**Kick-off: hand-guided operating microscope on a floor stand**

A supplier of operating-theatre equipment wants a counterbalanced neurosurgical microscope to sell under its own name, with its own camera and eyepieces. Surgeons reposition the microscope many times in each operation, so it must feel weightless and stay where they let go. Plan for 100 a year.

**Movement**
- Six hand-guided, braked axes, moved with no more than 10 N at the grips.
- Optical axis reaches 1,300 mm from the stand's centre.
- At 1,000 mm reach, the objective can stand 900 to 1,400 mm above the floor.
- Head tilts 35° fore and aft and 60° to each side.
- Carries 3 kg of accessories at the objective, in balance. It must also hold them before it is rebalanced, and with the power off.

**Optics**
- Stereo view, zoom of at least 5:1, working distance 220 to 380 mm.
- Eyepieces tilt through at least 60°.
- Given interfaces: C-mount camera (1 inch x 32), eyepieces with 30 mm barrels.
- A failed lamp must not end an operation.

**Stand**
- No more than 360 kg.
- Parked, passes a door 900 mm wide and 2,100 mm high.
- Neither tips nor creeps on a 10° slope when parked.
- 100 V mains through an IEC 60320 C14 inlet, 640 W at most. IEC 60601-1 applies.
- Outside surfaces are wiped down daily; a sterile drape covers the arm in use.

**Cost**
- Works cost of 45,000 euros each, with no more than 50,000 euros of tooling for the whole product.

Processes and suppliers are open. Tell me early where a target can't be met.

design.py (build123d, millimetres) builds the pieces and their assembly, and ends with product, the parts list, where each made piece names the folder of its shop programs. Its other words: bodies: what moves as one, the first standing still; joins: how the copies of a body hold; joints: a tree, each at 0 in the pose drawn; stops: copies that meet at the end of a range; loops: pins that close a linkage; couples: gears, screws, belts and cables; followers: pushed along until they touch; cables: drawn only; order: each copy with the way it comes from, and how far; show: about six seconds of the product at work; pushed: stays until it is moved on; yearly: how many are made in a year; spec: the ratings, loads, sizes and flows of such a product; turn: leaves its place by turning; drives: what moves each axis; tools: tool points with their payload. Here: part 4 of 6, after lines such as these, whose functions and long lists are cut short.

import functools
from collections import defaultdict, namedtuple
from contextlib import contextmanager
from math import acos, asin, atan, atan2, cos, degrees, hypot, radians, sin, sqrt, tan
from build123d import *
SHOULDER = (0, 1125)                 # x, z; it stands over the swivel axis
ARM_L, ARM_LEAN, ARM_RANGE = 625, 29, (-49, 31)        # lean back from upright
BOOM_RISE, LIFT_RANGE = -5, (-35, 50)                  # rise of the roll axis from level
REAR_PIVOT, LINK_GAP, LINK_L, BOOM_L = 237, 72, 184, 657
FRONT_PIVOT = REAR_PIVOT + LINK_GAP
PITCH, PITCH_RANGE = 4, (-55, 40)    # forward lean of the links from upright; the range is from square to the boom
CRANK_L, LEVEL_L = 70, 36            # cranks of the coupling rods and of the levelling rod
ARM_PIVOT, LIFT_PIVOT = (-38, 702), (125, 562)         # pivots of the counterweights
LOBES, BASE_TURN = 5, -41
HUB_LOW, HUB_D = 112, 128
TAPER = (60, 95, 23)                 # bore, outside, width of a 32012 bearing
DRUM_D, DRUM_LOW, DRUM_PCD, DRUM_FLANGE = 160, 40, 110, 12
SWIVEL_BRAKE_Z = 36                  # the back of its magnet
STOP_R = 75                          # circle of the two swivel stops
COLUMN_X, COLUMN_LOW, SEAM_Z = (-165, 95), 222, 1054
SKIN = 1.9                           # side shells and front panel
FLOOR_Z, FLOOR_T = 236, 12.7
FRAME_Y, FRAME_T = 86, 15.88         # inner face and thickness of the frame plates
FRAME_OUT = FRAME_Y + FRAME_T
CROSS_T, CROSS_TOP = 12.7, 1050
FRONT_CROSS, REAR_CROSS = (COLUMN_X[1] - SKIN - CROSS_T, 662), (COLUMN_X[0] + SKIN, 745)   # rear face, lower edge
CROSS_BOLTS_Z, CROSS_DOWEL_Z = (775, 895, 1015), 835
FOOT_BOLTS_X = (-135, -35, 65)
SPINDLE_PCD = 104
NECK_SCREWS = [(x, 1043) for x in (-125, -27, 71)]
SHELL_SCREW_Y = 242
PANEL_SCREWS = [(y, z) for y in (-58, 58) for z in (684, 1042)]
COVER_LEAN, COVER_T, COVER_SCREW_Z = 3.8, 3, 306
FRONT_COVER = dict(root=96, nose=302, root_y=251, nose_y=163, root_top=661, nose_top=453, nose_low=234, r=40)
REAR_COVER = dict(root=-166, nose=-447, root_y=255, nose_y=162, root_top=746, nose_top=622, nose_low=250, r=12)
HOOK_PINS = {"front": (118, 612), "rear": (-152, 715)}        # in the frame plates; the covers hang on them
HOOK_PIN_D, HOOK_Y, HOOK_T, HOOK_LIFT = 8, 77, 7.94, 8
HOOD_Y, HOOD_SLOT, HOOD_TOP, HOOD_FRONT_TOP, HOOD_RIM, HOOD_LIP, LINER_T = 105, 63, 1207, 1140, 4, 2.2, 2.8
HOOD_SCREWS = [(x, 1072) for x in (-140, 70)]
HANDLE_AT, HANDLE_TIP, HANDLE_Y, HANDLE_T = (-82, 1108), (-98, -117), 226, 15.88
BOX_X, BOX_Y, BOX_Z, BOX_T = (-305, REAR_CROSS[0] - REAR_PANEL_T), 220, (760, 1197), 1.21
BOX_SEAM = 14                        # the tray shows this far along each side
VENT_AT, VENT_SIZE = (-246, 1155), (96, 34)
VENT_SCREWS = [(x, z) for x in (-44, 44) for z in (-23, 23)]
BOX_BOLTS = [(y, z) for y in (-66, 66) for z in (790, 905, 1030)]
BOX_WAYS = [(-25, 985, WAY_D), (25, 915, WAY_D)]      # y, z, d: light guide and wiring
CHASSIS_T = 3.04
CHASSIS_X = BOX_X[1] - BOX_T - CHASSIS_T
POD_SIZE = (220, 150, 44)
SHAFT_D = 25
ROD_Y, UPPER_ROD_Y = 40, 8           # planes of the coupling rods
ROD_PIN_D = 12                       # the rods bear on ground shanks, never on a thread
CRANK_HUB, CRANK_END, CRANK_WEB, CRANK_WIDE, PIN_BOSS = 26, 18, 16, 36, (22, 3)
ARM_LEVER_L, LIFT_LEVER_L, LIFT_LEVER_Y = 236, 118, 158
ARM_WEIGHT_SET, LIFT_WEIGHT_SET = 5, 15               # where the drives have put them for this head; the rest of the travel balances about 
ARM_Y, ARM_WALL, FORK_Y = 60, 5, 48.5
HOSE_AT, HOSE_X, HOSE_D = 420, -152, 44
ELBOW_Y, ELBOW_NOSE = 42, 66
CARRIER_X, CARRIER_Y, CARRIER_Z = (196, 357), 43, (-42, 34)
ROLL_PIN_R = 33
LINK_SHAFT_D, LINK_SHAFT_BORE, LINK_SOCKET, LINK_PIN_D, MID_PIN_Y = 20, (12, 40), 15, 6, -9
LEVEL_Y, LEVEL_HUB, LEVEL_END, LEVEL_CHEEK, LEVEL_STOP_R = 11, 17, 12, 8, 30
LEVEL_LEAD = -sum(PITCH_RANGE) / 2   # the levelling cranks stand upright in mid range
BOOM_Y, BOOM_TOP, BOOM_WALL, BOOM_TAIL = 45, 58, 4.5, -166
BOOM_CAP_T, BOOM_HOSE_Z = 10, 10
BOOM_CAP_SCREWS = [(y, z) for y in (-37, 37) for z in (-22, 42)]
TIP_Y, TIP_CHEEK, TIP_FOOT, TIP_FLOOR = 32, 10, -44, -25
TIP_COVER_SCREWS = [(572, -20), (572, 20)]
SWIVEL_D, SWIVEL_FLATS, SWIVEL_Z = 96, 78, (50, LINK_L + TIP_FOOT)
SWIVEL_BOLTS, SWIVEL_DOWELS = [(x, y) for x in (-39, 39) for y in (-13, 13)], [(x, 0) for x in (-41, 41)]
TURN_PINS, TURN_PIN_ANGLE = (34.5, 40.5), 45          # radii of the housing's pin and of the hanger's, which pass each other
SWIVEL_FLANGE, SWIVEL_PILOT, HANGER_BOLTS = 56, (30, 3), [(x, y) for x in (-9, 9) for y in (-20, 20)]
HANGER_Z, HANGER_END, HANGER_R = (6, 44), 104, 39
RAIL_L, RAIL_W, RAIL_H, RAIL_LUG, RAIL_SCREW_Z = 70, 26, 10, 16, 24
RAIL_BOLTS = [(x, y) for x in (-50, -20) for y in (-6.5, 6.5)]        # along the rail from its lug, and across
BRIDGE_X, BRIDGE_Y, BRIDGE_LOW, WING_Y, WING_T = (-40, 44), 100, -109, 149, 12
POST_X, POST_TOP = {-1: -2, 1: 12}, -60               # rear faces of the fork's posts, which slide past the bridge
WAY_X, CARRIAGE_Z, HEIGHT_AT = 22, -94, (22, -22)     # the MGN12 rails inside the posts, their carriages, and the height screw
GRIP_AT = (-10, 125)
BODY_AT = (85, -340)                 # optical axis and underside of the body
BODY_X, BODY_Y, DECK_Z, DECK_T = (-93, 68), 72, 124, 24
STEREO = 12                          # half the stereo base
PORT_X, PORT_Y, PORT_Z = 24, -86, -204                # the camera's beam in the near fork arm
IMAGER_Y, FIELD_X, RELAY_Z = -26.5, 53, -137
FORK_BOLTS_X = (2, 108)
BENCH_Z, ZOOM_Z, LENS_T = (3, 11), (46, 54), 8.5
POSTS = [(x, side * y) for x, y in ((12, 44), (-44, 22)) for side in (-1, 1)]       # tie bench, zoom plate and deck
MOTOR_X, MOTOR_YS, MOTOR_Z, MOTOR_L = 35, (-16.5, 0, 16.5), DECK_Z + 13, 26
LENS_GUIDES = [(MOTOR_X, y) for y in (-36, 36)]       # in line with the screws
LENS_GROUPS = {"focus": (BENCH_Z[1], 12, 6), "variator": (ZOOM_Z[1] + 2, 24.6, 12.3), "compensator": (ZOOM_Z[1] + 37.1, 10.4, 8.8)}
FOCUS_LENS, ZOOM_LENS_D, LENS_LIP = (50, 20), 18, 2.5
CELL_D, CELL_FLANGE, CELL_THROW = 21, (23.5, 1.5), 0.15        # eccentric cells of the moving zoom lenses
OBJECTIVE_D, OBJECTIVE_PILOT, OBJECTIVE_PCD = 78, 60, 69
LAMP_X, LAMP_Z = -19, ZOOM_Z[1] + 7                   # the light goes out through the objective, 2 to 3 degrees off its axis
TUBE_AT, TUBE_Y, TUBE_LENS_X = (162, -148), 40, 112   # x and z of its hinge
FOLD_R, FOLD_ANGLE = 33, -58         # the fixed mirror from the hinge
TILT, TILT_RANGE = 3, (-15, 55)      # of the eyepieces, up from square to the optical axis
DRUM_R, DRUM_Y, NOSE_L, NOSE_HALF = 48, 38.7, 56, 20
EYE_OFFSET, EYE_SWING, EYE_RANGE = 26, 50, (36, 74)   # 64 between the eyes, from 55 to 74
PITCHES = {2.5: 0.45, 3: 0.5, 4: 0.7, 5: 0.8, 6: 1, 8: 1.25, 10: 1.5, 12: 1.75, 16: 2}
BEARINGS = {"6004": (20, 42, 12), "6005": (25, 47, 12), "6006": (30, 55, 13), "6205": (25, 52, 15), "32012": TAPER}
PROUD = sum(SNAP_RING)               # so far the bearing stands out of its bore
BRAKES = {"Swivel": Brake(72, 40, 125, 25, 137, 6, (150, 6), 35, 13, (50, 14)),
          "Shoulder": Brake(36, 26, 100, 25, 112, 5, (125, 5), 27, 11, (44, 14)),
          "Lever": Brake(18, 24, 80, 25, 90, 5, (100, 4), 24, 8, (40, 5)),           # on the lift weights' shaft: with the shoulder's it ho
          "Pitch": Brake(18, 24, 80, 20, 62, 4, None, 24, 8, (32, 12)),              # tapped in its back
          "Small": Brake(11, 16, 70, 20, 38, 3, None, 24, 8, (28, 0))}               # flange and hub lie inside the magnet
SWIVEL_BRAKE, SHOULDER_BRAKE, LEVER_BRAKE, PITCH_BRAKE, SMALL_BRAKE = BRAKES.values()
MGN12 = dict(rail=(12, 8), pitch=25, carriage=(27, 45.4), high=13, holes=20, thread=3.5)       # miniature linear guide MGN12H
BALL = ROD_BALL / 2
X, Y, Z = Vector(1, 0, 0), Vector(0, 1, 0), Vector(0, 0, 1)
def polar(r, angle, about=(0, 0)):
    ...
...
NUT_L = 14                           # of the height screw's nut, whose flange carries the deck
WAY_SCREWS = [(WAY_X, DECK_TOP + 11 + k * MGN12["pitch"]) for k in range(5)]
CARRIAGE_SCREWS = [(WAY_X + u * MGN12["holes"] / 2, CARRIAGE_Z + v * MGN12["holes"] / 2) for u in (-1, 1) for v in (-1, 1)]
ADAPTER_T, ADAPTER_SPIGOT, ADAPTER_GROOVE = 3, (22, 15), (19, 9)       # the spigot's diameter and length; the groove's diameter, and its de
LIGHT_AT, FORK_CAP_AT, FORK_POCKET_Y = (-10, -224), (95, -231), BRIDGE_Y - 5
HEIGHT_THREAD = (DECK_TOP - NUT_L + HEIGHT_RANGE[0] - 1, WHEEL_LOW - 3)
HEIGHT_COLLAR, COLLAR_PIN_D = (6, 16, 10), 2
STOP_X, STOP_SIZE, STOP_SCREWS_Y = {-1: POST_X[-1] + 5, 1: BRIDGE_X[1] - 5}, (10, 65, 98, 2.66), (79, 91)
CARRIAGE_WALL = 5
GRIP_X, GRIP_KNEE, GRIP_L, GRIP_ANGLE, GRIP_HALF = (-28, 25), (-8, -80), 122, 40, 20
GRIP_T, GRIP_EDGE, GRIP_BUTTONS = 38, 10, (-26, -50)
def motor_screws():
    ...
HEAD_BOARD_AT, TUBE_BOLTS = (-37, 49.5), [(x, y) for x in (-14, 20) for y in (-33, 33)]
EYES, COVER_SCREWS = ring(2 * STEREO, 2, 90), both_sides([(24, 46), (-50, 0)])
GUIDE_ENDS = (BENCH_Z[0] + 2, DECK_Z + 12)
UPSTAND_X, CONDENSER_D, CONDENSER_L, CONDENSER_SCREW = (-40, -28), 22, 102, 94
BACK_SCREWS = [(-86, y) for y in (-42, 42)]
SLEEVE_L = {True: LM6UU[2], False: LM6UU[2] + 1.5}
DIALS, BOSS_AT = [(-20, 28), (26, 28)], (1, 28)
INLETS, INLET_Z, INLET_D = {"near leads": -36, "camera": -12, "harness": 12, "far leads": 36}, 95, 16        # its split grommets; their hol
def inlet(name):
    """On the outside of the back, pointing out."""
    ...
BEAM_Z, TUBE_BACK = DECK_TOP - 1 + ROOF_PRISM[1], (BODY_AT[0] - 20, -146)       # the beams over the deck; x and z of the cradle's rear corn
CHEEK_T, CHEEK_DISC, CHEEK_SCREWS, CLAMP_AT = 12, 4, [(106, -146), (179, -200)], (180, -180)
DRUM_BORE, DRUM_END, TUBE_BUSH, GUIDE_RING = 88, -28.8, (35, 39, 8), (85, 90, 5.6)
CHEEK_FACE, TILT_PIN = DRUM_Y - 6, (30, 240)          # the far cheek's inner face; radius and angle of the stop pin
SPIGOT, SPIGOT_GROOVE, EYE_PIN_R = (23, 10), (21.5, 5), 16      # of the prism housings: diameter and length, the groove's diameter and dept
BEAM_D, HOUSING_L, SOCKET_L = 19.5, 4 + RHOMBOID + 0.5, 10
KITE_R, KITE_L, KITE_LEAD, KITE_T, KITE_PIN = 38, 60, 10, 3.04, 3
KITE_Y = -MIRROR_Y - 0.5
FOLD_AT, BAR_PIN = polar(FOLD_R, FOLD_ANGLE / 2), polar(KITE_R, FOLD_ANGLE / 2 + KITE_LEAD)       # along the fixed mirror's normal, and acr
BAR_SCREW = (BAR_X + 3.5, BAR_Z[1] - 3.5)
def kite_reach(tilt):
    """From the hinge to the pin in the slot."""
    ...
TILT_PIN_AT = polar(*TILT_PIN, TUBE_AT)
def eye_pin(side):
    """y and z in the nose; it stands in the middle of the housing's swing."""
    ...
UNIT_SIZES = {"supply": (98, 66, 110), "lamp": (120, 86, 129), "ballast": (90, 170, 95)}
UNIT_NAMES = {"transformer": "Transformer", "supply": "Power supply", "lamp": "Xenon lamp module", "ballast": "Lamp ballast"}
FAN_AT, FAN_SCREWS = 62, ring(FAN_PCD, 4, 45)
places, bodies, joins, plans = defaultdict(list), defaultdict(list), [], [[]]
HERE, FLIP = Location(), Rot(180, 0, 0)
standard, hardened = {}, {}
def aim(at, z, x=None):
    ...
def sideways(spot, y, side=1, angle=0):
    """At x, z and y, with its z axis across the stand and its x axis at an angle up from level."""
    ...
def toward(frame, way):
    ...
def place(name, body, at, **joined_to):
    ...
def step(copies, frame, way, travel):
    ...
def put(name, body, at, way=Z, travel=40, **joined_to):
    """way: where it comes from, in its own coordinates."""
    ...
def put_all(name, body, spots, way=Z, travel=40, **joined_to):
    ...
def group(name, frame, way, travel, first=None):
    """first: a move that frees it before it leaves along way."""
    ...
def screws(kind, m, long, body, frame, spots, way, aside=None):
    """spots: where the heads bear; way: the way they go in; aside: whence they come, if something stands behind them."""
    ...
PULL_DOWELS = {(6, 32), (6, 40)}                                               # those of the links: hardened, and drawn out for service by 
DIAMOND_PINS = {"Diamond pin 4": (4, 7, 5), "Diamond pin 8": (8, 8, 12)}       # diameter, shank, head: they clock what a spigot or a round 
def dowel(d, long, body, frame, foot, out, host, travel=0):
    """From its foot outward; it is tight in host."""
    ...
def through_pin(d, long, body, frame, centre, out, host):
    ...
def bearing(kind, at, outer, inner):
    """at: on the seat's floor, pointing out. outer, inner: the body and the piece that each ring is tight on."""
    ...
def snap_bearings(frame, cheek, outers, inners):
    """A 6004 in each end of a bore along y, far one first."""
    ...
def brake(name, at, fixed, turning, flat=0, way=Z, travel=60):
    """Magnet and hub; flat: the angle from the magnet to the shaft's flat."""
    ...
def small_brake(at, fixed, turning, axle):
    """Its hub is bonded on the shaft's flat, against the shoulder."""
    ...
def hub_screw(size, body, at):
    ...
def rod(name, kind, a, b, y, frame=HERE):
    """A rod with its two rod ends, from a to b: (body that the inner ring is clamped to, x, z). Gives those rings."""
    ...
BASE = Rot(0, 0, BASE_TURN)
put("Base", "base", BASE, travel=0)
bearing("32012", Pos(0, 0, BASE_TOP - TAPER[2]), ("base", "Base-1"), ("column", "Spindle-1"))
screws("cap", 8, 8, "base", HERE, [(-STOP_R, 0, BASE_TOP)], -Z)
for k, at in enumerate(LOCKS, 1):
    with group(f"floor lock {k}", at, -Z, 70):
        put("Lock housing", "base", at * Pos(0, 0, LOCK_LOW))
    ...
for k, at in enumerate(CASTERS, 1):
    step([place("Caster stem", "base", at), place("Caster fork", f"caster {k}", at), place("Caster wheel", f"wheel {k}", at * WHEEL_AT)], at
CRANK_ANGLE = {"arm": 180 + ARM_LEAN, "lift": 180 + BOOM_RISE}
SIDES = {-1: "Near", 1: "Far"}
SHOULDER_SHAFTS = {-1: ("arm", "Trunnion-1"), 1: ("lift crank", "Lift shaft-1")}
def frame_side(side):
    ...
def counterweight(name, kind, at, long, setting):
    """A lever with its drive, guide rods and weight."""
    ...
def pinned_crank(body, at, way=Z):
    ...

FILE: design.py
with group("frame", HERE, Z, 200):
    with group("near side", HERE, Z, 0):
        frame_side(-1)
    with group("arm lever", HERE, Y, 40):
        put("Arm weight shaft", "arm lever", sideways(ARM_PIVOT, 0, 1, CRANK_ANGLE["arm"]))
        with group("arm weight on its lever", HERE, -Y, 130):
            counterweight("arm", "Arm", at := sideways(ARM_PIVOT, 0, 1, CRANK_ANGLE["arm"] + 90), ARM_LEVER_L, ARM_WEIGHT_SET)
        through_pin(8, 50, "arm lever", at, (0, 0, 0), Y, "Arm weight lever-1")
        pinned_crank("arm lever", sideways(ARM_PIVOT, -CRANK_Y, -1, CRANK_ANGLE["arm"]))
    with group("lift weight shaft", HERE, Y, 110):
        put("Lift weight shaft", "lift lever", sideways(LIFT_PIVOT, 0, 1, CRANK_ANGLE["lift"]))
        pinned_crank("lift lever", sideways(LIFT_PIVOT, CRANK_Y, 1, CRANK_ANGLE["lift"]))
    with group("far side", HERE, Y, 110):
        frame_side(1)
    put("Front cross plate", "column", Pos(FRONT_CROSS[0], 0, 0), X)
    with group("rear cross plate", HERE, -X, 40):
        plate = put("Rear cross plate", "column", Pos(REAR_CROSS[0], 0, 0))
        put_all("Cable bush", "column", [aim(spot, X) for spot in on("x", REAR_CROSS[0] + CROSS_T, BOX_WAYS)], press=plate)
    for side in SIDES:
        for foot, host in zip(on("y", side * (FRAME_Y - 10), cross_bolts([CROSS_DOWEL_Z])), ("Front cross plate-1", plate)):
            dowel(6, 24, "column", HERE, foot, Y * side, host)
        screws("sunk", 5, 30, "column", HERE, on("y", side * FRAME_OUT, cross_bolts()), -Y * side)
    with group("foot", HERE, -Z, 30):
        put("Spindle", "column", HERE)
        put("Diamond pin 8", "column", Pos(SPINDLE_PCD / 2, 0, FLOOR_Z - FLOOR_T - DIAMOND_PINS["Diamond pin 8"][1]), Z, 30, press="Spindle-1", glue="Spindle-1")
        put("Floor plate", "column", Pos(0, 0, FLOOR_Z))
        screws("sunk", 8, 20, "column", HERE, on("z", FLOOR_Z, ring(SPINDLE_PCD, 6, 30)), -Z)
        screws("cap", 8, 8, "column", HERE, [(STOP_R, 0, FLOOR_Z - FLOOR_T)], Z)
    screws("sunk", 8, 30, "column", HERE, on("z", FLOOR_Z - FLOOR_T, [(x, side * (FRAME_Y + FRAME_T / 2)) for x in FOOT_BOLTS_X for side in SIDES]), Z)

bearing("32012", Pos(0, 0, HUB_LOW + TAPER[2]) * FLIP, ("base", "Base-1"), ("column", "Spindle-1"))
put("Locknut KM12", "column", Pos(0, 0, HUB_LOW) * FLIP, Z, 70)
put("Brake drum", "base", BASE * Pos(0, 0, DRUM_LOW), -Z, 80)
screws("cap", 6, 25, "base", BASE, on("z", HUB_LOW - DRUM_FLANGE, ring(DRUM_PCD, 4, 45)), Z)
held = {"swivel": brake("Swivel", at := BASE * Pos(0, 0, SWIVEL_BRAKE_Z), "base", "column", -BASE_TURN, -Z, 80)}
screws("cap", SWIVEL_BRAKE.m, 20, "base", at, on("z", 0, brake_bolts(SWIVEL_BRAKE)), Z)
hub_screw(SWIVEL_BRAKE, "column", Pos(0, 0, SWIVEL_BRAKE_Z))
plans[-1][-1]["travel"] = DRUM_D / 2

# ---------------------------------------------------------------- lower arm and rods
ARM = Pos(SHOULDER[0], 0, SHOULDER[1]) * Rot(0, -ARM_LEAN, 0)
ELBOW_AT = polar(ARM_L, 90 + ARM_LEAN, SHOULDER)
ELBOW = Pos(ELBOW_AT[0], 0, ELBOW_AT[1]) * Rot(0, -BOOM_RISE, 0)
ROD_PINS = {name: polar(CRANK_L, CRANK_ANGLE[kind], about) for name, kind, about in (
    ("arm", "arm", SHOULDER), ("arm lever", "arm", ARM_PIVOT), ("lift crank", "lift", SHOULDER), ("lift lever", "lift", LIFT_PIVOT), ("elbow", "lift", ELBOW_AT))}
ROD_BOLTS = {32: 30, 48: 45}         # the length of the shank for each stack


def rod_between(name, kind, a, b, y):
    rod(name, kind, (a, *ROD_PINS[a]), (b, *ROD_PINS[b]), y)


def rod_bolt(body, y, side, stack, nut_from=(Z, 20), nut_first=False):
    """Its head bears at y and looks toward side; the nut clamps the stack."""
    pair = [(f"Rod bolt {ROD_BOLTS[stack]}", body, sideways(ROD_PINS[body], y, side), Z, stack + 16), ("Nut M10", body, sideways(ROD_PINS[body], y - side * stack, -side), *nut_from)]
    for one in pair[::-1 if nut_first else 1]:
        put(*one)


def pivot_caps(name, body, frame):
    with group(f"far {name.lower()}", frame, Y, 90):
        put(name, body, frame * aim((0, 0, 0), Y, X))
        put("Stud M8x40", body, frame * aim((0, -20, 0), -Y), Z, 30)
    put(name, body, frame * aim((0, 0, 0), -Y, X), Z, 70)


with group("arm", HERE, Z, 680):
    put("Lower arm", "arm", ARM)
    bearing("6005", ARM * aim((0, FAR_SEAT_Y, 0), Y), ("arm", "Lower arm-1"), ("lift crank", "Lift shaft-1"))
    put("Hose cuff", "arm", ARM * aim((HOSE_X, 0, HOSE_AT), -X), glue="Lower arm-1")
    with group("elbow", ARM, Z, 700):
        put("Elbow block", "elbow", ELBOW)
        snap_bearings(ELBOW, ELBOW_Y, [("elbow", "Elbow block-1")] * 2, [("arm", f"Elbow cap-{k}") for k in (1, 2)])
        with group("upper rod", ARM, -Z, 70):
            rod_between("Upper rod", "upper", "lift crank", "elbow", UPPER_ROD_Y)
        put_all("Support washer 12", "elbow", [sideways(ROD_PINS["elbow"], UPPER_ROD_Y + side * BALL, side, 180) for side in SIDES], X, 40)
        rod_bolt("elbow", UPPER_ROD_Y + CLEVIS_OUT, 1, 2 * CLEVIS_OUT)
    pivot_caps("Elbow cap", "arm", ARM * Pos(0, 0, ARM_L))
    dowel(12, 120, "arm", ARM, (ELBOW_STOP[0], -ARM_Y, ELBOW_STOP[1]), Y, "Lower arm-1")
    for side in SIDES:
        put("Cover plug", "arm", ARM * sideways(HORN_ACCESS, side * ARM_Y, side), snap="Lower arm-1")
    with group("arm rod", ARM, -Z, 60):
        rod_between("Arm rod", "arm", "arm lever", "arm", -ROD_Y)
    # the washer backs the ring on the inner cheek; the anvil reaches that cheek through the hole in the far wall
    put("Support washer 12", "arm", ARM * sideways((-CRANK_L, 0), BALL - ROD_Y, 1, 270), X, 60)
    pin = dowel(ROD_PIN_D, 40, "arm", ARM, (-CRANK_L, ARM_BOSS_Y, 0), -Y, "Lower arm-1")
    joins.append([pin, "Rod end ball 12-3", "press"])
    put("Crank", "lift crank", TOP_CRANK := sideways(SHOULDER, TOP_CRANK_Y, -1, CRANK_ANGLE["lift"]), Y.rotate(Axis.Z, ARM_LEAN - BOOM_RISE), 120)
    with group("lift rod", ARM, -Z, 90):
        rod_between("Lift rod", "lift", "lift lever", "lift crank", ROD_Y)
    rod_bolt("lift crank", ROD_Y + BALL, 1, CRANK_WEB + 4 * BALL, (Z, 70))
rod_bolt("arm lever", BALL - ROD_Y, 1, CRANK_WEB + 2 * BALL, (Z, 50))
rod_bolt("lift lever", CRANK_Y + CRANK_WEB, 1, CRANK_WEB + 2 * BALL, (-X, 260), nut_first=True)
for side, (body, _) in SHOULDER_SHAFTS.items():
    put("Shoulder spacer", body, sideways(SHOULDER, side * ARM_PAD, side, 90), X, 100)
with group("trunnion", HERE, -Y, 140):
    put("Trunnion", "arm", at := sideways(SHOULDER, -BRAKE_END, 1, ARM_LEAN))
    put("Pilot bush", "arm", at * Pos(0, 0, BRAKE_END + ARM_BOSS_Y - 15), press="Trunnion-1")
through_pin(8, 50, "arm", ARM, (0, -44, 0), -Z, "Lower arm-1")
put("Lift shaft", "lift crank", sideways(SHOULDER, BRAKE_END, -1, CRANK_ANGLE["lift"]), -Z, 190)
plans[-1].append({"put": [place("Dowel 8x50", "lift crank", TOP_CRANK * aim((0, -25, CRANK_PIN), Y), press="Crank-3")], "path": [toward(TOP_CRANK, Y * 220), [0, -160, 0]]})
pinned_crank("lift lever", sideways(LIFT_PIVOT, STOP_CRANK_Y, 1, CRANK_ANGLE["lift"]))

brake("Lever", at := sideways(LIFT_PIVOT, -FRAME_OUT, -1), "column", "lift lever", CRANK_ANGLE["lift"], travel=90)
screws("cap", LEVER_BRAKE.m, 16, "column", at, on("z", LEVER_BRAKE.flange[1], brake_bolts(LEVER_BRAKE)), -Z)
for (side, (body, _)), axis, flat in zip(SHOULDER_SHAFTS.items(), ("arm", "lift"), (ARM_LEAN, CRANK_ANGLE["lift"])):
    held[axis] = brake("Shoulder", at := sideways(SHOULDER, side * MAGNET_Y, side), "column", body, -side * flat)
    screws("sunk", SHOULDER_BRAKE.m, 16, "column", at, on("z", SHOULDER_BRAKE.flange[1], brake_bolts(SHOULDER_BRAKE)), -Z)
    hub_screw(SHOULDER_BRAKE, body, sideways(SHOULDER, side * MAGNET_Y, side, flat))
    with group(f"{SIDES[side].lower()} lift weight on its lever", HERE, Y * side, 140):
        counterweight(f"{SIDES[side].lower()} lift", "Lift", at := sideways(LIFT_PIVOT, side * LIFT_LEVER_Y, side, CRANK_ANGLE["lift"]), LIFT_LEVER_L, LIFT_WEIGHT_SET)
    through_pin(8, 50, "lift lever", at, (0, 0, 0), Y * side, f"Lift weight lever-{len(places['Lift weight lever'])}")

# ---------------------------------------------------------------- roll axis
ALONG = ELBOW * aim((0, 0, 0), X, Z)
held["roll"] = small_brake(ALONG * Pos(0, 0, BRAKE_FLOOR), "elbow", "carrier", "Roll shaft-1")
with group("roll axis", ELBOW, X, 60):
    put("Roll housing", "elbow", ALONG * Pos(0, 0, ELBOW_NOSE))
    for at in (ALONG * Pos(0, 0, ROLL_SEATS[1]), ALONG * Pos(0, 0, ROLL_SEATS[0] + BEARINGS["6006"][2]) * FLIP):
        bearing("6006", at, ("elbow", "Roll housing-1"), ("carrier", "Roll shaft-1"))
    with group("carrier", ELBOW, X, 180):
        put("Carrier", "carrier", ELBOW)
        put("Roll shaft", "carrier", ALONG, -Z)
        roll_pin = dowel(5, 28, "carrier", ELBOW, (CARRIER_X[0] + 8, 0, -ROLL_PIN_R), -X, "Roll shaft-1")
        screws("cap", 8, 25, "carrier", ALONG, on("z", CARRIER_FLANGE + 7, CARRIER_BOLTS), Z)
    put("Locknut KM6", "carrier", ALONG * Pos(0, 0, ROLL_SEATS[0]) * FLIP, Z, 55)
for side in SIDES:
    screws("cap", 8, 25, "elbow", ALONG, on("z", ELBOW_NOSE + 10, [spot for spot in roll_bolts() if spot[1] * side > 0]), -Z, aside=Y * side * 60)

# ---------------------------------------------------------------- carrier, links and boom
LEAN = Rot(0, PITCH + BOOM_RISE, 0)
LINKS = {"rear": ELBOW * Pos(REAR_PIVOT, 0, 0) * LEAN, "front": ELBOW * Pos(FRONT_PIVOT, 0, 0) * LEAN}
BOOM = LINKS["front"] * Pos(0, 0, LINK_L) * LEAN.inverse()
TIP = BOOM * Pos(BOOM_L, 0, 0) * LEAN
HEAD = TIP * Pos(0, 0, -LINK_L)
AXLE = aim((0, 0, 0), Y, X)


def link_pivots(host, body, z, shield=None):
    """Bearings, shafts and washers of the two links at one height; shield: what holds the front links' far bearing, if the host doesn't."""
    for which, frame in LINKS.items():
        axle = f"Link shaft-{len(places['Link shaft']) + 1}"
        snap_bearings(frame * Pos(0, 0, z), CARRIER_Y, [(body, which == "front" and shield or host), (body, host)], [(f"{which} links", axle)] * 2)
        put("Link shaft", f"{which} links", frame * Pos(0, 0, z) * Rot(0, TOP_PIN_LEAN[which] if z else 0, 0) * AXLE, Z, 130)
        for side in SIDES:
            put("Support washer 20", f"{which} links", frame * aim((0, side * (CARRIER_Y + PROUD), z), Y * side), Z, 25)


def link_pair(side):
    for which, frame in LINKS.items():
        put(f"{SIDES[side]} {which} link", f"{which} links", frame, Y * side, 25)


with group("pitch brake", ELBOW, Y, 70):
    shield = put("Brake shield", "carrier", ELBOW)
    held["pitch"] = brake("Pitch", ELBOW * sideways((FRONT_PIVOT, 0), SHIELD_Y - SHIELD_PILOT, -1), "carrier", "front links", -PITCH - BOOM_RISE)
    screws("sunk", PITCH_BRAKE.m, 20, "carrier", ELBOW, on("y", CARRIER_Y, brake_bolts(PITCH_BRAKE, (FRONT_PIVOT, 0))), -Y)
screws("sunk", 4, 20, "carrier", ELBOW, on("y", CARRIER_Y, SHIELD_SCREWS), -Y)
link_pivots("Carrier-1", "carrier", 0, shield)
dowel(LINK_PIN_D, 32, "front links", LINKS["front"], (0, MID_PIN_Y, 16), -Z, "Link shaft-2", 70)
put("Grommet", "carrier", ELBOW * Pos(*PITCH_LEAD_AT, CARRIER_Z[1]), Z, 10, press="Carrier-1")
link_pair(-1)

with group("boom", BOOM, Y, 130):
    put("Boom", "boom", BOOM)
    with group("levelling rod", BOOM, -X, 860):
        level_rings = rod("Level rod", "level", ("front links", *level_pin()), ("tip", BOOM_L + level_pin()[0], level_pin()[1]), LEVEL_Y, BOOM)
        crank = put("Level crank", "front links", at := LINKS["front"] * Pos(0, 0, LINK_L) * Rot(0, LEVEL_LEAD, 0), -Z)
        joins.append([dowel(ROD_PIN_D, 32, "front links", at, (0, LEVEL_SIDES[0], LEVEL_L), Y, crank), level_rings[0], "press"])
    link_pivots("Boom-1", "boom", LINK_L)
    dowel(LINK_PIN_D, 32, "front links", LINKS["front"], (0, MID_PIN_Y, LINK_L + 16), -Z, "Level crank-1", 90)
    put("Grommet", "boom", BOOM * Pos(0, MID_PIN_Y, BOOM_BELLY[0][1]) * FLIP, Z, 10, press="Boom-1")
    level_stop_pins = [dowel(8, 80, "boom", BOOM, (x, BOOM_Y - 80, z), Y, "Boom-1") for x, z in level_stops()]
    with group("tip", BOOM, -Z, 120):
        put("Tip link", "tip", TIP)
        snap_bearings(TIP, TIP_Y, [("tip", "Tip link-1")] * 2, [("boom", f"Tip cap-{k}") for k in (1, 2)])
        held["turn"] = small_brake(TIP * Pos(0, 0, TIP_FOOT) * FLIP, "tip", "hanger", "Swivel shaft-1")
        with group("head swivel", HEAD, -Z, 45):
            put("Swivel housing", "tip", HEAD)
            for at in (Pos(0, 0, SWIVEL_SEATS[1]), Pos(0, 0, SWIVEL_SEATS[0] + BEARINGS["6005"][2]) * FLIP):
                bearing("6005", HEAD * at, ("tip", "Swivel housing-1"), ("hanger", "Swivel shaft-1"))
            housing_pin = dowel(5, 16, "tip", HEAD, (*polar(TURN_PINS[0], TURN_PIN_ANGLE), SWIVEL_Z[0] + 10.5), -Z, "Swivel housing-1")
            with group("hanger", HEAD, -Z, 100):
                put("Hanger", "hanger", HEAD)
                hanger_pin = dowel(5, 16, "hanger", HEAD, (*polar(TURN_PINS[1], TURN_PIN_ANGLE), HANGER_Z[1] - 10.5), Z, "Hanger-1")
                put("Swivel shaft", "hanger", HEAD)
                screws("sunk", 5, 16, "hanger", HEAD, on("z", HANGER_Z[1] + FLANGE_T, HANGER_BOLTS), -Z)
                put("Stop ring", "stop ring", HEAD * Pos(0, 0, HANGER_Z[1]) * Rot(0, 0, TURN_PIN_ANGLE), Z, 100)
            put("Locknut KM5", "hanger", HEAD * Pos(0, 0, SWIVEL_SEATS[1] + BEARINGS["6005"][2]), Z, 50)
            rear, front = on("z", SWIVEL_Z[1] - DIAMOND_PINS["Diamond pin 4"][1], SWIVEL_DOWELS)
            dowel(4, 12, "tip", HEAD, rear, Z, "Swivel housing-1")
            put("Diamond pin 4", "tip", HEAD * Pos(front), Z, 22, press="Swivel housing-1", glue="Swivel housing-1")
            for out, z in [*[(out, GAUGE_Z) for out in GAUGE_WAYS], (GAUGE_WAYS[0], DRAPE_SCREW_Z)]:
                screws("button", 4, 6, "tip", HEAD, [out * SWIVEL_D / 2 + Z * z], -out)
            put("Swivel cover", "tip", HEAD * sideways((0, NUT_WINDOW_Z), -SWIVEL_FLATS / 2, -1), Z, 10, glue="Swivel housing-1")
        screws("cap", 5, 30, "tip", TIP, on("z", TIP_FLOOR, SWIVEL_BOLTS), -Z)
    pivot_caps("Tip cap", "boom", BOOM * Pos(BOOM_L, 0, 0))
    TIP_PIN = BOOM * Pos(BOOM_L + level_pin()[0], 0, level_pin()[1])
    for name, side in (("Support washer 12", 1), ("Level spacer", -1)):
        put(name, "tip", TIP_PIN * aim((0, LEVEL_Y + side * BALL, 0), Y * side, Z), X, 40)
    # the boom's wall keeps an anvil from the tip link, so this pin slides in, and retaining compound bonds it to the cheeks and the ring
    joins.append([put("Dowel 12x60", "tip", TIP_PIN * aim((0, TIP_Y - 60, 0), Y), Z, 90, glue="Tip link-1"), level_rings[1], "glue"])
    put("Blanking plug", "boom", TIP_PIN * aim((0, BOOM_Y, 0), Y), snap="Boom-1")
    put("Tip cover", "boom", BOOM)
    screws("cap", 4, 16, "boom", BOOM, on("z", BOOM_TOP + 8, TIP_COVER_SCREWS), -Z)
    with group("boom cap", BOOM, -X, 20):
        put("Boom cap", "boom", BOOM * Pos(BOOM_TAIL, 0, 0))
        put("Hose cuff", "boom", BOOM * aim((BOOM_TAIL - BOOM_CAP_T, 0, BOOM_HOSE_Z), -X), glue="Boom cap-1")
    screws("sunk", 4, 16, "boom", BOOM, on("x", BOOM_TAIL - BOOM_CAP_T, BOOM_CAP_SCREWS), X)
link_pair(1)
for which, frame in LINKS.items():
    for side in SIDES:
        for z, out in ((0, -Z), (LINK_L, Z.rotate(Axis.Y, TOP_PIN_LEAN[which]))):
            dowel(LINK_PIN_D, 40, f"{which} links", frame, Vector(0, side * LINK_PIN_Y, z) - out * LINK_PIN_IN, out, f"{SIDES[side]} {which} link-1", 70)

# ---------------------------------------------------------------- head
BODY = HEAD * Pos(BODY_AT[0], 0, BODY_AT[1])
TUBE = HEAD * Pos(TUBE_AT[0], 0, TUBE_AT[1]) * Rot(0, -TILT, 0)
HINGE = HEAD * Pos(TUBE_AT[0], 0, TUBE_AT[1])
BAR, MIRROR = HINGE * Rot(0, -FOLD_ANGLE / 2, 0), HINGE * Rot(0, -(TILT + FOLD_ANGLE) / 2, 0)
KITE_WAY = (TILT + FOLD_ANGLE) / 2 + 180 + KITE_LEAD
KITE = {"bar": polar(KITE_R, FOLD_ANGLE + KITE_LEAD), "slot": polar(kite_reach(TILT), KITE_WAY), "drum": polar(KITE_R, TILT + KITE_LEAD)}      # its three pins, from the hinge
PORT = HEAD * Pos(PORT_X, PORT_Y, POST_TOP)
TRIMS = {"fore": ("hanger", "saddle", HEAD * HANGER_WAY), "side": ("saddle", "bridge", HEAD * SADDLE_WAY)}
RAIL_AT = {trim: way * Pos(-LUG_BACK[trim], 0, -SLIDE_GAP) for trim, (*_, way) in TRIMS.items()}
LENS_AT = {name: BODY * Pos(0, 0, low + posed) for name, (low, _, posed) in LENS_GROUPS.items()}
EYE_AT = {side: TUBE * aim((NOSE_L, side * STEREO, 0), X, Z.rotate(Axis.X, -side * EYE_SWING)) for side in SIDES}
WAY_AT = {side: HEAD * Pos(WAY_X, side * BODY_Y, 0) * Rot(0, 0, 90 + 90 * side) for side in SIDES}


def rail(trim):
    body = TRIMS[trim][1]
    put("Slide rail", body, RAIL_AT[trim])
    screws("sunk", 5, 20, body, RAIL_AT[trim], on("z", RAIL_H, RAIL_BOLTS), -Z)


def trim_screw(trim):
    body, _, way = TRIMS[trim]
    put(f"{trim.title()} gib", body, way, X, 130)
    screws("set", 4, 10, body, way, gib_screws(trim, GIB_DIMPLE + 9.7), -Y)
    put(f"{trim.title()} slide screw", f"{trim} knob", axis := way * aim((0, 0, RAIL_SCREW_Z), X, Z), Z, TRIM_TRAVEL[trim] + 30)
    put("Slide plate", body, way, X)
    screws("sunk", 4, 14, body, way, on("x", 6.35, END_SCREWS), -X)
    put("Slide knob", f"{trim} knob", knob := axis * Pos(0, 0, 6.45))
    screws("set", 4, 6, f"{trim} knob", knob, [(9.975, 0, 5)], -X)


def lens_group(name, carrier_name, lens):
    """A carrier, run up the guides."""
    at, twin = LENS_AT[name], name != "focus"
    up = at * Pos(0, 0, LENS_T) * FLIP if name == "variator" else at
    with group(name, BODY, -Z, 110):
        carrier = put(carrier_name, name, up)
        put_all("Lens bush", name, [up * Pos(*spot) for spot in LENS_GUIDES], -Z, 22, glue=carrier)
        for spot in EYES if twin else [(0, 0)]:
            cell = put("Lens cell", name, at * Pos(*spot), glue=carrier) if twin else carrier
            put(lens, name, at * Pos(*spot) * Pos(CELL_THROW * twin, 0, LENS_LIP), glue=cell)
    joins.append([f"Lens drive nut-{1 + list(LENS_GROUPS).index(name)}", carrier, "glue"])


def mirror_link(body, start, end, y):
    """It turns on the pin at start, and the pin at end is tight in it."""
    a, b = (Vector(KITE[name][0], y, KITE[name][1]) for name in (start, end))
    return put("Mirror link", body, HINGE * aim(a, -Y, b - a), Z, 15)


def stop_collar(z):
    put("Stop collar", "microscope", BODY * Pos(*LENS_GUIDES[0], z), -Z, 100, press="Lens guide-1")


with group("saddle", HEAD, X, 150):
    put("Saddle", "saddle", HEAD)
    rail("fore")
trim_screw("fore")

with group("bridge", HEAD, Y, 220):
    put("Bridge", "bridge", HEAD)
    rail("side")
    for side in SIDES:
        put("Linear carriage", "bridge", WAY_AT[side], Z, 50)
        screws("cap", 3, 8, "bridge", HEAD, on("y", side * (BRIDGE_END - CARRIAGE_WALL), CARRIAGE_SCREWS), Y * side)
        with group(f"{SIDES[side].lower()} grip", HEAD, -Z, 20):
            grip = put("Grip", "bridge", at := HEAD * Pos(GRIP_AT[0], side * GRIP_AT[1], BRIDGE_TOP - WING_T))
            put_all("Insert M5", "bridge", [at * Pos(*spot) for spot in ring(26, 2)], press=grip)
            put_all("Grip button", "bridge", [at * aim((GRIP_X[1] - 1, 0, z), X) for z in GRIP_BUTTONS], glue=grip)
        screws("sunk", 5, 20, "bridge", at, on("z", WING_T, ring(26, 2)), -Z)
        put("Sealing grommet", "bridge", at * Pos(0, 0, WING_T), Z, 10, press="Bridge-1")
    put("Height knob", "height knob", knob := HEAD * Pos(*HEIGHT_AT, WHEEL_LOW), -Z)
    put("Height screw", "height knob", HEAD * Pos(*HEIGHT_AT), Z, 160)
    screws("set", 4, 10, "height knob", knob, [(13.975, 0, 4)], -X)
trim_screw("side")

with group("microscope", HEAD, -Z, 200):
    deck = put("Optics deck", "microscope", BODY)
    splitter = put("Beam splitter", "microscope", BODY * Pos(0, 0, DECK_Z + 3), glue=deck)
    put_all("Roof prism", "microscope", [HEAD * aim((BODY_AT[0], y, BEAM_Z), Y, -X) for _, y in EYES], Y, 20, glue=splitter)
    put("Imaging lens", "microscope", HEAD * aim((BODY_AT[0], IMAGER_Y, PORT_Z), -Y), Z, 50, glue=deck)
    put("Height nut", "microscope", HEAD * Pos(*HEIGHT_AT, DECK_TOP - NUT_L + 4), -Z, 30, press=deck)
    with group("binocular tube", HEAD, Z, 60):
        tube = put("Binocular body", "microscope", HEAD)
        put_all("Tube lens", "microscope", [HEAD * aim((TUBE_LENS_X, y, BEAM_Z), -X) for _, y in EYES], Z, 55, glue=tube)
        put_all("Blanking plug", "microscope", [HEAD * aim((TUBE_BACK[0], y, BEAM_Z), -X) for _, y in EYES], Z, 12, snap=tube)
        with group("drum", TUBE, Y, 90):
            drum = put("Eyepiece carrier", "tube", TUBE)
            put("Tube bush", "tube", TUBE * aim((0, TUBE_BUSH[2] - DRUM_Y, 0), -Y), Z, 12, press=drum)
            put("Guide ring", "tube", TUBE * aim((0, DRUM_Y - GUIDE_RING[2], 0), Y), Z, 12, press=drum)
        with group("mirrors", HEAD, Y, 85):
            cheek = put("Far tube cheek", "microscope", HEAD)
            dowel(KITE_PIN, 10, "microscope", BAR, (BAR_PIN[0], CHEEK_FACE + 5, BAR_PIN[1]), -Y, cheek)
            with group("fixed mirror", HEAD, -Y, 15):
                bar = put("Mirror bar", "microscope", BAR)
                put("Fixed mirror", "microscope", BAR * Pos(FOLD_AT[0], 0, FOLD_AT[1]) * Rot(0, 0, 180), X, 10, glue=bar)
                dowel(KITE_PIN, 10, "microscope", BAR, (BAR_PIN[0], KITE_Y + 7, BAR_PIN[1]), -Y, bar)
            screws("sunk", 3, 25, "microscope", BAR, on("y", TUBE_Y + CHEEK_T, [BAR_SCREW]), -Y)
            with group("tilting mirror", HEAD, -Y, 25):
                carrier = put("Mirror carrier", "mirror", MIRROR)
                dowel(6, 24, "mirror", MIRROR, (0, 1 - KITE_Y, 0), Y, carrier)
                put("Tilting mirror", "mirror", MIRROR, X, 10, glue=carrier)
            link = mirror_link("bar link", "bar", "slot", KITE_Y - 0.08)
            dowel(KITE_PIN, 12, "bar link", HINGE, (KITE["slot"][0], DRUM_END + 12.1, KITE["slot"][1]), -Y, link)
            link = mirror_link("drum link", "slot", "drum", KITE_Y - KITE_T - 0.16)
            dowel(KITE_PIN, 10, "drum link", HINGE, (KITE["drum"][0], KITE_Y - KITE_T - 0.2, KITE["drum"][1]), -Y, link)
        with group("near tube cheek", HEAD, -Y, 20):
            cheek = put("Near tube cheek", "microscope", HEAD)
            tilt_pin = dowel(4, 10, "microscope", HEAD, (TILT_PIN_AT[0], -TUBE_Y - 6.5, TILT_PIN_AT[1]), Y, cheek)
        for side in SIDES:
            for spot, t, long in zip(CHEEK_SCREWS, (CHEEK_DISC, CHEEK_T), (12, 20)):
                screws("sunk", 4, long, "microscope", HEAD, on("y", side * (TUBE_Y + t), [spot]), -Y * side)
        put("Thumb screw", "microscope", HEAD * sideways(CLAMP_AT, -DRUM_Y - 20, -1))
        eye_pins = [dowel(3, 10, "tube", TUBE, (NOSE_L - 8, *eye_pin(side)), X, drum) for side in SIDES]
        for side, at in EYE_AT.items():
            with group(eye := f"{SIDES[side].lower()} eye", at, Z, 30):
                housing = put("Prism housing", eye, at)
                put("Rhomboid prism", eye, at * Pos(0, 0, 4), glue=housing)
                put("Eyepiece socket", eye, lid := at * Pos(0, 0, HOUSING_L), glue=housing)
                put("Eyepiece", eye, lid * Pos(EYE_OFFSET, 0, SOCKET_L))
                screws("set", 3, 4, eye, lid, [(EYE_OFFSET + 18.98, 0, SOCKET_L - 4)], -X)
            put("Spring plunger", "tube", TUBE * aim((NOSE_L - SPIGOT_GROOVE[1], side * STEREO, -SPIGOT_GROOVE[0] / 2), -Z), Z, 12)
    screws("cap", 4, 20, "microscope", BODY, on("z", DECK_Z + 12, TUBE_BOLTS), Z)
    for name, y in zip(LENS_GROUPS, MOTOR_YS):
        at = BODY * Pos(MOTOR_X, y, MOTOR_Z)
        step([place("Lens drive", "microscope", at), place("Lens drive screw", f"{name} screw", at), place("Lens drive nut", name, LENS_AT[name] * Pos(MOTOR_X, y, 0))], at, -Z, 20)
    screws("cap", 2.5, 8, "microscope", BODY, on("z", MOTOR_Z - 2, motor_screws()), Z)
    board_at = BODY * Pos(*HEAD_BOARD_AT, DECK_Z) * FLIP
    put_all("Standoff M3x6", "microscope", [board_at * Pos(*spot) for spot in board_holes(HEAD_BOARD)])
    put("Head board", "microscope", board_at * Pos(0, 0, 6))
    screws("button", 3, 6, "microscope", board_at, on("z", 7.6, board_holes(HEAD_BOARD)), -Z)
    put_all("Lens post", "microscope", [BODY * Pos(*spot, DECK_Z) * FLIP for spot in POSTS], Z, 20)
    put_all("Lens guide", "microscope", [BODY * Pos(*spot, GUIDE_ENDS[0]) for spot in LENS_GUIDES], -Z, 20, press=deck)
    stop_collar(sum(LENS_GROUPS["compensator"][:2]) + SLEEVE_L[True])
    lens_group("compensator", "Zoom carrier", "Zoom lens")
    stop_collar(LENS_GROUPS["compensator"][0] - 2)
    lens_group("variator", "Zoom carrier", "Variator lens")
    stop_collar(sum(LENS_GROUPS["focus"][:2]) + SLEEVE_L[False])
    with group("zoom plate", BODY, -Z, 60):
        plate = put("Zoom plate", "microscope", BODY)
        put_all("Zoom lens", "microscope", [BODY * Pos(*spot, ZOOM_Z[1] - 6) for spot in EYES], glue=plate)
        put("Light prism", "microscope", BODY * aim((LAMP_X, 0, LAMP_Z), -Y, X), Y, 20, glue=plate)
        with group("condenser", BODY, -X, 30):
            tube = put("Condenser tube", "microscope", socket := BODY * aim((UPSTAND_X[0] + 8, 0, LAMP_Z), -X, Z), glue=plate)
            put("Condenser lens", "microscope", socket * Pos(0, 0, 6) * FLIP, glue=tube)
    lens_group("focus", "Focus carrier", "Focus lens")
    with group("bench", BODY, -Z, 70):
        put("Bench plate", "microscope", BODY)
        put_all("Bench spacer", "microscope", [BODY * Pos(*spot, BENCH_Z[1]) for spot in POSTS])
    screws("cap", 5, 55, "microscope", BODY, on("z", BENCH_Z[0] + 5.2, POSTS), Z)
    for side in SIDES:
        with group(f"{SIDES[side].lower()} fork arm", HEAD, Y * side, 30):
            arm = put(f"{SIDES[side]} fork arm", "microscope", HEAD)
            if side < 0:
                put("Camera roof prism", "microscope", HEAD * aim((BODY_AT[0], PORT_Y, PORT_Z), -Z, X), -Y, 30, glue=arm)
                put("Field lens", "microscope", HEAD * aim((FIELD_X - 2, PORT_Y, PORT_Z), X, Y), X, 30, glue=arm)
                put("Folding prism", "microscope", HEAD * aim((PORT_X, PORT_Y, PORT_Z), -Y, -X), -Z, 30, glue=arm)
                put("Camera lens", "microscope", HEAD * Pos(PORT_X, PORT_Y, RELAY_Z), Z, 90, glue=arm)
                put("Ready light", "microscope", HEAD * sideways(LIGHT_AT, -BRIDGE_Y, -1), glue=arm)
            put("Cover plug", "microscope", HEAD * sideways(FORK_CAP_AT, side * BRIDGE_Y, side), snap=arm)
            put("Linear rail", "microscope", WAY_AT[side], Y)
            screws("cap", 3, 8, "microscope", WAY_AT[side], [(0, MGN12["rail"][1] - 4.5, z) for _, z in WAY_SCREWS], -Y)
        screws("sunk", 6, 40, "microscope", HEAD, on("y", side * BRIDGE_Y, [(x, PORT_Z) for x in FORK_BOLTS_X]), -Y * side)
for side in SIDES:
    put("Slide stop", "microscope", at := HEAD * Pos(STOP_X[side], 0, POST_TOP) * Rot(0, 0, 90 - 90 * side))
    screws("sunk", 3, 10, "microscope", at, on("z", STOP_SIZE[3], [(0, y) for y in STOP_SCREWS_Y]), -Z)
collar = place("Height collar", "height knob", at := HEAD * Pos(*HEIGHT_AT, HEIGHT_THREAD[0]))
plans[-1].append({"put": [collar], "path": [toward(HEAD, -Z * 25), toward(HEAD, -X * 120)]})
dowel(COLLAR_PIN_D, 16, "height knob", at, (8, 0, -HEIGHT_COLLAR[2] / 2), -X, collar, 60)
with group("body back", BODY, -X, 160):
    back = put("Body back", "microscope", BODY)
    put_all("Split grommet", "microscope", [BODY * inlet(name).location for name in INLETS], Z, 10, press=back)
screws("cap", 3, 12, "microscope", BODY, on("z", DECK_Z - 6, BACK_SCREWS), Z)
put("Short thumb screw", "microscope", socket * aim((0, 16, CONDENSER_SCREW), Y))       # clamps the light guide's end piece
with group("body cover", BODY, -Z, 130):
    put("Body cover", "microscope", BODY)
    for k, spot in enumerate(DIALS, 1):
        at = BODY * sideways(spot, 3 - BODY_Y, -1, -90)
        step([place("Encoder", "microscope", at), place("Encoder shaft", f"dial {k}", at)], at, -Z, 25)
        put("Encoder nut", "microscope", at * Pos(0, 0, 3))
        put("Dial", f"dial {k}", at * Pos(0, 0, 7))
        screws("set", 3, 8, f"dial {k}", at, [(10.99, 0, 12)], -X)
screws("sunk", 3, 10, "microscope", BODY, on("z", 0, COVER_SCREWS), Z)
with group("objective", BODY, -Z, 20):
    put("Objective cell", "microscope", BODY)
    put("Objective lens", "microscope", BODY * Pos(0, 0, -9), glue="Objective cell-1")
screws("cap", 3, 20, "microscope", BODY, on("z", -9, ring(OBJECTIVE_PCD, 3)), Z)
with group("camera", PORT, Z, 20):
    put("Camera", "microscope", PORT * Pos(0, 0, ADAPTER_T))
    put("Camera adapter", "microscope", PORT, -Z, 10)
put("Short thumb screw", "microscope", PORT * aim((ADAPTER_GROOVE[0] / 2 + 12, 0, -ADAPTER_GROOVE[1]), X))

# ---------------------------------------------------------------- light source, covers and handles
def on_chassis(name, out=0):
    return aim((CHASSIS_X - out, *UNITS[name][0]), -X, Y)


def earth_stud(host, face, t):
    """face: on the inside of a sheet, pointing in."""
    put("Clinch stud M4", "column", face * Pos(0, 0, -t), -Z, 15, press=host)
    for name, z in (("Earth tag", 0), ("Toothed washer M4", 1), ("Nut M4", 1.5)):
        put(name, "column", face * Pos(0, 0, z), Z, 12)


for side in SIDES:
    with group(f"{SIDES[side].lower()} shell", HERE, Y * side, 220):
        shell = put(f"{SIDES[side]} side shell", "column", HERE)
        for cover in (FRONT_COVER, REAR_COVER):
            at, way = cover_screw(cover, side)
            put("Clinch nut M5", "column", aim(at + way * (COVER_T + SKIN), way), press=shell)
        if side > 0:
            slope = shell_slope().location
            with group("panel", slope, Z, 30):
                pod = put("Panel pod", "column", slope)
                put_all("Insert M4", "column", [slope * Pos(*spot) * FLIP for spot in POD_SCREWS], press=pod)
                board_at = slope * Pos(0, -70, POD_SIZE[2] - 22) * FLIP
                put_all("Insert M3", "column", [board_at * Pos(*spot) for spot in board_holes(POD_BOARD)], press=pod)
                put("Panel board", "column", board_at)
                screws("button", 3, 6, "column", board_at, on("z", 1.6, board_holes(POD_BOARD)), -Z)
                put("Keypad", "column", slope * Pos(0, -71, POD_SIZE[2] - 1), glue=pod)
            screws("button", 4, 10, "column", slope, on("z", -SKIN, POD_SCREWS), Z)
    screws("button", 4, 10, "column", HERE, on("y", side * (FRAME_OUT + SKIN), NECK_SCREWS), -Y * side)
for x, way in zip(COLUMN_X, (X, -X)):
    screws("button", 4, 10, "column", HERE, on("x", x, [(side * SHELL_SCREW_Y, FLOOR_Z - FLOOR_T / 2) for side in SIDES]), way)
put("Front panel", "column", Pos(COLUMN_X[1] - SKIN, 0, 0), X)
screws("button", 4, 10, "column", HERE, on("x", COLUMN_X[1], PANEL_SCREWS), -X)


@contextmanager
def hung(end, out):
    """A lower cover is hooked on by its top, and its foot swung in."""
    (x, z), name = HOOK_PINS[end], f"{end} cover"
    with group(name, HERE, X * out, 300, first=Z * HOOK_LIFT):
        cover = put(name.capitalize(), "column", HERE)
        put_all(f"{end.title()} cover hook", "column", [Pos(0, y, 0) for y in (-HOOK_Y - HOOK_T, HOOK_Y)], -X * out, 60, glue=cover)
        yield
    plans[-1][-1]["turn"] = {"at": [x, 0, z], "axis": [0, -out, 0], "angle": 0.7}


with hung("front", 1):
    pass
with hung("rear", -1):
    with group("cord hook", hook := hook_feet().location, Z, 20):
        put("Cord hook", "column", hook)
        put_all("Thin nut M5", "column", [hook * Pos(side * HOOK_SPAN / 2, 0) for side in SIDES], -Z, 20)
    put_all("Thin nut M5", "column", [hook * Pos(side * HOOK_SPAN / 2, 0, -COVER_T) * FLIP for side in SIDES], Z, 15)
for cover in (FRONT_COVER, REAR_COVER):
    for side in SIDES:
        at, way = cover_screw(cover, side)
        screws("button", 5, 10, "column", HERE, [at], way)

put("Rear panel", "column", Pos(REAR_CROSS[0], 0, 0), -X)
with group("tray", HERE, -X, 30):
    tray = put("Box tray", "column", HERE)
    put_all("Clinch nut M4", "column", [aim(spot, X) for spot in on("x", BOX_X[0] + 2 * BOX_T, BOX_LIP_SCREWS)], Z, 10, press=tray)
    with group("chassis", HERE, Y, 440, first=-X * (BOX_SEAM + 2)):
        chassis = put("Chassis", "column", Pos(BOX_X[1] - BOX_T, 0, 0))
        for name in ("transformer", "supply", "lamp", "ballast"):
            put(UNIT_NAMES[name], "column", on_chassis(name))
            screws("sunk", 4, 10, "column", HERE, on("x", CHASSIS_X + CHASSIS_T, unit_screws(name)), -X)
        put("Fan", "column", at := on_chassis("lamp") * aim((0, -UNIT_SIZES["lamp"][1] / 2, FAN_AT), -Y, X))
        screws("button", 4, 30, "column", at, on("z", 25, FAN_SCREWS), -Z)
        for name, board in (("control", "Control board"), ("brakes", "Brake board")):
            put_all("Clinch standoff M3", "column", [aim(spot, -X) for spot in on("x", CHASSIS_X + CHASSIS_T, unit_screws(name))], -Z, 15, press=chassis)
            put(board, "column", on_chassis(name, 10 - CHASSIS_T))
            screws("button", 3, 6, "column", HERE, on("x", CHASSIS_X + CHASSIS_T - 11.6, unit_screws(name)), X)
        earth_stud(chassis, aim((CHASSIS_X, *EARTH_AT), -X), CHASSIS_T)
    earth_stud(tray, Pos(*TRAY_EARTH_AT, BOX_Z[0] + BOX_T), BOX_T)
screws("cap", 6, 20, "column", HERE, on("x", CHASSIS_X, BOX_BOLTS), X)
with group("lid", HERE, -X, 150):
    lid = put("Box lid", "column", HERE)
    for side in SIDES:
        put("Vent grille", "column", at := sideways(VENT_AT, side * (BOX_Y - BOX_T), side), -Z, 10)
        screws("button", 3, 8, "column", at, on("z", BOX_T, VENT_SCREWS), -Z)
        put_all("Nut M3", "column", [at * Pos(*spot, -2) * FLIP for spot in VENT_SCREWS], Z, 10)
    put("Breaker", "column", at := sideways(BREAKER_AT, -BOX_Y, -1), -Z)
    put("Breaker nut", "column", at)
    outside, inside = BOX_X[0], BOX_X[0] + BOX_T
    put("Mains inlet", "column", aim((outside, *INLET_AT), -X, Z), Z, 45)
    put("Pedal socket", "column", aim((outside, *PEDAL_SOCKET_AT), -X))
    put("Socket nut", "column", aim((inside, *PEDAL_SOCKET_AT), X), Z, 14)
    put("Exhaust fan", "column", aim((inside, *EXHAUST_AT), X, Y))
    for m, long, spots, head_x, nut_x in ((3, 8, INLET_SCREWS, outside - 3, inside), (4, 30, EXHAUST_SCREWS, outside, inside + 25)):
        screws("button", m, long, "column", HERE, on("x", head_x, spots), X)
        put_all(f"Nut M{m}", "column", [aim(spot, X) for spot in on("x", nut_x, spots)], Z, 10)
    earth_stud(lid, aim((inside, *LID_EARTH_AT), X), BOX_T)
    put_all("Clinch nut M5", "column", [aim(spot, X) for spot in on("x", inside, DOOR_SCREWS)], Z, 10, press=lid)
screws("button", 4, 8, "column", HERE, on("x", BOX_X[0], BOX_LIP_SCREWS), X)
put_all("Xenon lamp", "column", [on_chassis("lamp", UNIT_SIZES["lamp"][2] - LAMP_SIZE[2]) * Pos(*spot) for spot in ring(LAMP_GAP, 2)], Z, 100)
put("Lamp door", "column", Pos(BOX_X[0], 0, 0), -X)
put_all("Short thumb screw", "column", [aim(spot, -X) for spot in on("x", BOX_X[0] - SKIN, DOOR_SCREWS)], Z, 10)

for side in SIDES:
    with group(f"{SIDES[side].lower()} hood liner", HERE, Z, 160):
        liner = put(f"{SIDES[side]} hood liner", "column", HERE)
        put_all("Insert M4", "column", [sideways(spot, side * FRAME_Y, side) for spot in HOOD_SCREWS], press=liner)
    put(f"{SIDES[side]} hood", "column", HERE, Y * side, 240)
    screws("sunk", 4, 25, "column", HERE, on("y", side * HOOD_Y, HOOD_SCREWS), -Y * side)
    put("Shoulder cap", "column", at := sideways(SHOULDER, side * (HOOD_Y + 0.2), side, 90), Z, 60)
    screws("set", 4, 4, "column", at, [(SHOULDER_BRAKE.d / 2 + 4, 0, CAP_SCREW_Z)], -X)
    at = sideways(HANDLE_AT, side * FRAME_OUT, side, degrees(atan2(HANDLE_TIP[1], HANDLE_TIP[0])))
    out = at * Pos(0, 0, HANDLE_Y - FRAME_OUT)
    with group(f"{SIDES[side].lower()} handle", at, Z, 30):
        hub = put("Handle hub", "column", at)
        dowel(6, 20, "column", at, (13, 0, 10), -Z, hub)
        dowel(6, 16, "column", out, (13, 0, -10), Z, hub)
        put("Handle arm", "column", out)
        put("Handle grip", "column", out * Pos(hypot(*HANDLE_TIP), 0, HANDLE_T))
        screws("sunk", 10, 30, "column", out, [(hypot(*HANDLE_TIP), 0, 0)], Z)
    screws("sunk", 10, 150, "column", out, [(0, 0, HANDLE_T)], -Z)


# ================================================================ the product
WHITE, VIOLET, GREY, BLACK = "#e9e7e2 paint", "#9aa0f0 paint", "#b9b6b2 paint", "black paint"
ALU, CAST_ALU, SHEET_ALU, STEEL, PLATE, SHEET = "aluminium 6061-T6", "aluminium A356", "aluminium 5052-H32", "steel C45", "mild steel S235", "steel DC01"
MADE = {
    ("cast iron", GREY): ["Base"],
    (CAST_ALU, GREY): ["Lock housing"],
    (CAST_ALU, WHITE): ["Lower arm", "Boom"],
    (ALU, WHITE): ["Shoulder cap", "Handle arm", "Elbow cap", "Tip cap", "Elbow block", "Roll housing", "Carrier", "Brake shield", "Near rear link", "Far rear link", "Boom cap", "Tip link", "Swivel housing", "Hanger", "Saddle",
                   "Slide plate", "Bridge", "Near fork arm", "Far fork arm", "Optics deck", "Binocular body", "Near tube cheek", "Far tube cheek", "Eyepiece carrier"],
    (ALU, VIOLET): ["Near front link", "Far front link"],
    (ALU, "black anodised"): ["Brake drum", "Lock pedal", "Handle hub", "Handle grip", "Slide knob", "Height knob", "Camera adapter", "Zoom plate", "Focus carrier", "Zoom carrier", "Lens cell", "Condenser tube", "Dial",
                              "Mirror bar", "Mirror carrier", "Prism housing", "Eyepiece socket"],
    (ALU, "aluminium"): ["Floor plate", "Near frame plate", "Far frame plate", "Front cross plate", "Rear cross plate", "Upper rod", "Shoulder spacer", "Hose cuff", "Level rod"],
    (SHEET_ALU, WHITE): ["Near side shell", "Far side shell", "Front panel", "Rear panel", "Swivel cover", "Lamp door"],
    (SHEET_ALU, "#20262c paint"): ["Chassis"],
    (SHEET, WHITE): ["Box tray", "Box lid"],
    (STEEL, "blackened steel"): ["Spindle", "Crank", "Arm weight shaft", "Arm rod", "Lift rod", "Trunnion", "Lift shaft", "Link shaft", "Level crank", "Swivel shaft"],
    (STEEL, WHITE): ["Roll shaft"],
    ("alloy steel 42CrMo4", "blackened steel"): ["Lift weight shaft"],
    (PLATE, "dark grey paint"): ["Arm weight", "Lift weight", "Arm weight lever", "Lift weight lever", "Arm auxiliary weight", "Arm weight cheek", "Arm side weight", "Lift side weight"],
    ("stainless steel 304", "stainless steel"): ["Cord hook", "Stop ring", "Slide stop", "Mirror link"],
    ("stainless steel 303", "stainless steel"): ["Fore slide screw", "Side slide screw", "Height screw", "Height collar"],
    ("brass C360", "brass"): ["Slide rail"],
    ("brass C360", BLACK): ["Bench plate", "Objective cell"],
    (ALU, "hard anodised"): ["Fore gib", "Side gib"],
    ("ABS", WHITE): ["Front cover", "Near hood", "Far hood", "Near hood liner", "Far hood liner", "Tip cover", "Body cover", "Body back"],
    ("ABS", VIOLET): ["Rear cover", "Panel pod"],
    ("ABS", BLACK): ["Grip"],
    ("ABS", "black plastic"): ["Vent grille", "Front cover hook", "Rear cover hook"],
    ("FR4", "green plastic"): ["Control board", "Brake board", "Panel board", "Head board"],
}


def thread(d, start, end, male=False, pitch=None):
    return {"male": male, "d": d, "pitch": pitch or PITCHES[d], "from": list(start), "to": list(end)}


def axial(d, start, end, male=False, pitch=None, spots=((0, 0),)):
    return [thread(d, (*spot, start), (*spot, end), male, pitch) for spot in spots]


def unit(name, finish, grams, threads=(), material="steel"):
    return {"bought": name, "finish": finish, "material": material, "grams": grams, **({"threads": list(threads)} if threads else {})}


def glass(name, grams):
    return unit(name, "clear", grams, material="glass")


CASTER, LOCK = "swivel caster 125, M16 stem, 150 kg", "pedal floor lock, 40 stroke, self-latching, with a rubber pad, and a foot preloaded to 400 N and sprung 8 N/mm over 12"
BRAKE_NAMES = {name: f"permanent-magnet brake {size.d}, 24 V {size.watts} W, {size.torque} N m, {size.bore} bore" for name, size in BRAKES.items()}
BRAKE_GRAMS = {"Swivel": (2400, 1100), "Shoulder": (1100, 680), "Lever": (660, 300), "Pitch": (600, 310), "Small": (390, 230)}       # magnet, hub
BRAKE_THREADS = {"Pitch brake magnet": axial(PITCH_BRAKE.m, 0, 8, spots=brake_bolts(PITCH_BRAKE)),
                 **{f"{name} brake hub": [thread(6, *[(x, 0, collar_middle(BRAKES[name])) for x in (BRAKES[name].collar[0] / 2, SHAFT_D / 2 - 2.5)])] for name in ("Swivel", "Shoulder")}}
ROD_END = "rod end M12, male, with self-aligning roller bearing, sealed, 6.6 kN static"
WEIGHT_MOTOR, LEAD_SCREW = "DC spindle gear motor 24 V 20 W, 120 rpm, 1.1 N m, with thrust bearing and encoder", "lead screw Tr12x2 with M8 spigot, end collar and flanged nut"
LENS_DRIVE = "DC motor 5 V 0.5 W with encoder, lead screw M4x0.5 and nut, 20 N"
GUIDE = "linear guide MGN12H, preloaded, rail 131"
ENCODER = "rotary encoder 12 mm, 24 detents"
BOUGHT = {
    **{name: {"bought": code, "finish": "steel" if "Dowel" in name else "blackened steel" if name == "Button screw M4x6" else "zinc steel"} for name, code in standard.items()},
    **{name: unit(f"hardened {'pull dowel ISO 8735' if (d, long) in PULL_DOWELS else 'dowel ISO 8734'} {d} m6 x {long}", "steel", round(0.00617 * d * d * long, 1), material="bearing steel 100Cr6")
       for name, (d, long) in hardened.items()},
    "Dowel 12x60": unit("hardened and ground pin 12 f7 x 60, a sliding fit", "steel", 53, material="bearing steel 100Cr6"),
    **{name: unit(f"hardened diamond locating pin {d}, shank m6 x {shank}, head e8 x {head}", "steel", round(0.00617 * d * d * (shank + 0.7 * head), 1), material="bearing steel 100Cr6")
       for name, (d, shank, head) in DIAMOND_PINS.items()},
    **{f"Thin nut M{m}": {"bought": f"ISO4035 M{m}"} for m in (5, 12)},
    **{f"Insert M{m}": {"bought": f"INSERT M{m}x{long}"} for m, long in ((3, 5), (4, 8), (5, 9))},
    **{f"Clinch nut M{m}": {"bought": f"CLINCH M{m}"} for m in (4, 5)},
    "Clinch standoff M3": {"bought": "STANDOFF M3x10"},
    "Clinch stud M4": {"bought": "STUD M4x10"}, **{f"Nut M{m}": {"bought": f"ISO4032 M{m}"} for m in (3, 4, 10)},
    "Stud M8x40": {"bought": "ROD M8x40"},
    **{f"Bearing {kind} {which}": {"bought": f"BEARING {kind}"} for kind in ("6005", "6205") for which in ("outer", "inner")},
    **{f"Bearing {kind} {which}": unit(name, "steel", grams) for kind, name, both in (("6004", "ball bearing 6004-2RS-NR, with snap ring", (44, 26)), ("6006", "ball bearing 6006-2RS", (72, 44)), ("32012", "tapered roller bearing 32012", (410, 220)))
       for which, grams in zip(("outer", "inner"), both)},
    "Locknut KM12": unit("locknut KM12, M60x2", "steel", 160, axial(60, 0, 11, pitch=2)),
    "Locknut KM5": unit("locknut KM5, M25x1.5", "steel", 28, axial(25, 0, 7, pitch=1.5)),
    "Locknut KM6": unit("locknut KM6, M30x1.5", "steel", 40, axial(30, 0, 7, pitch=1.5)),
    "Support washer 20": unit("shim ring 20 x 26 x 0.9, picked from 0.7 to 1.1 to leave no end play", "steel", 1.5),
    "Level spacer": unit("spacer 12.2 x 16 x 25", "aluminium", 6, material="aluminium"),
    "Support washer 12": unit("hardened washer 12 x 24 x 3", "steel", 8),
    **{f"Rod bolt {long}": unit(f"low-head shoulder screw 12 x {long}, M10 x 13, 12.9", "blackened steel", 14 + round(0.89 * long), axial(10, -long, -long - 13, True)) for long in ROD_BOLTS.values()},
    "Pilot bush": unit("plain bush 14 x 16 x 15, PTFE lined", "bronze", 5),
    "Guide bush": unit("plain bush 20 x 23 x 25, PTFE lined", "bronze", 19),
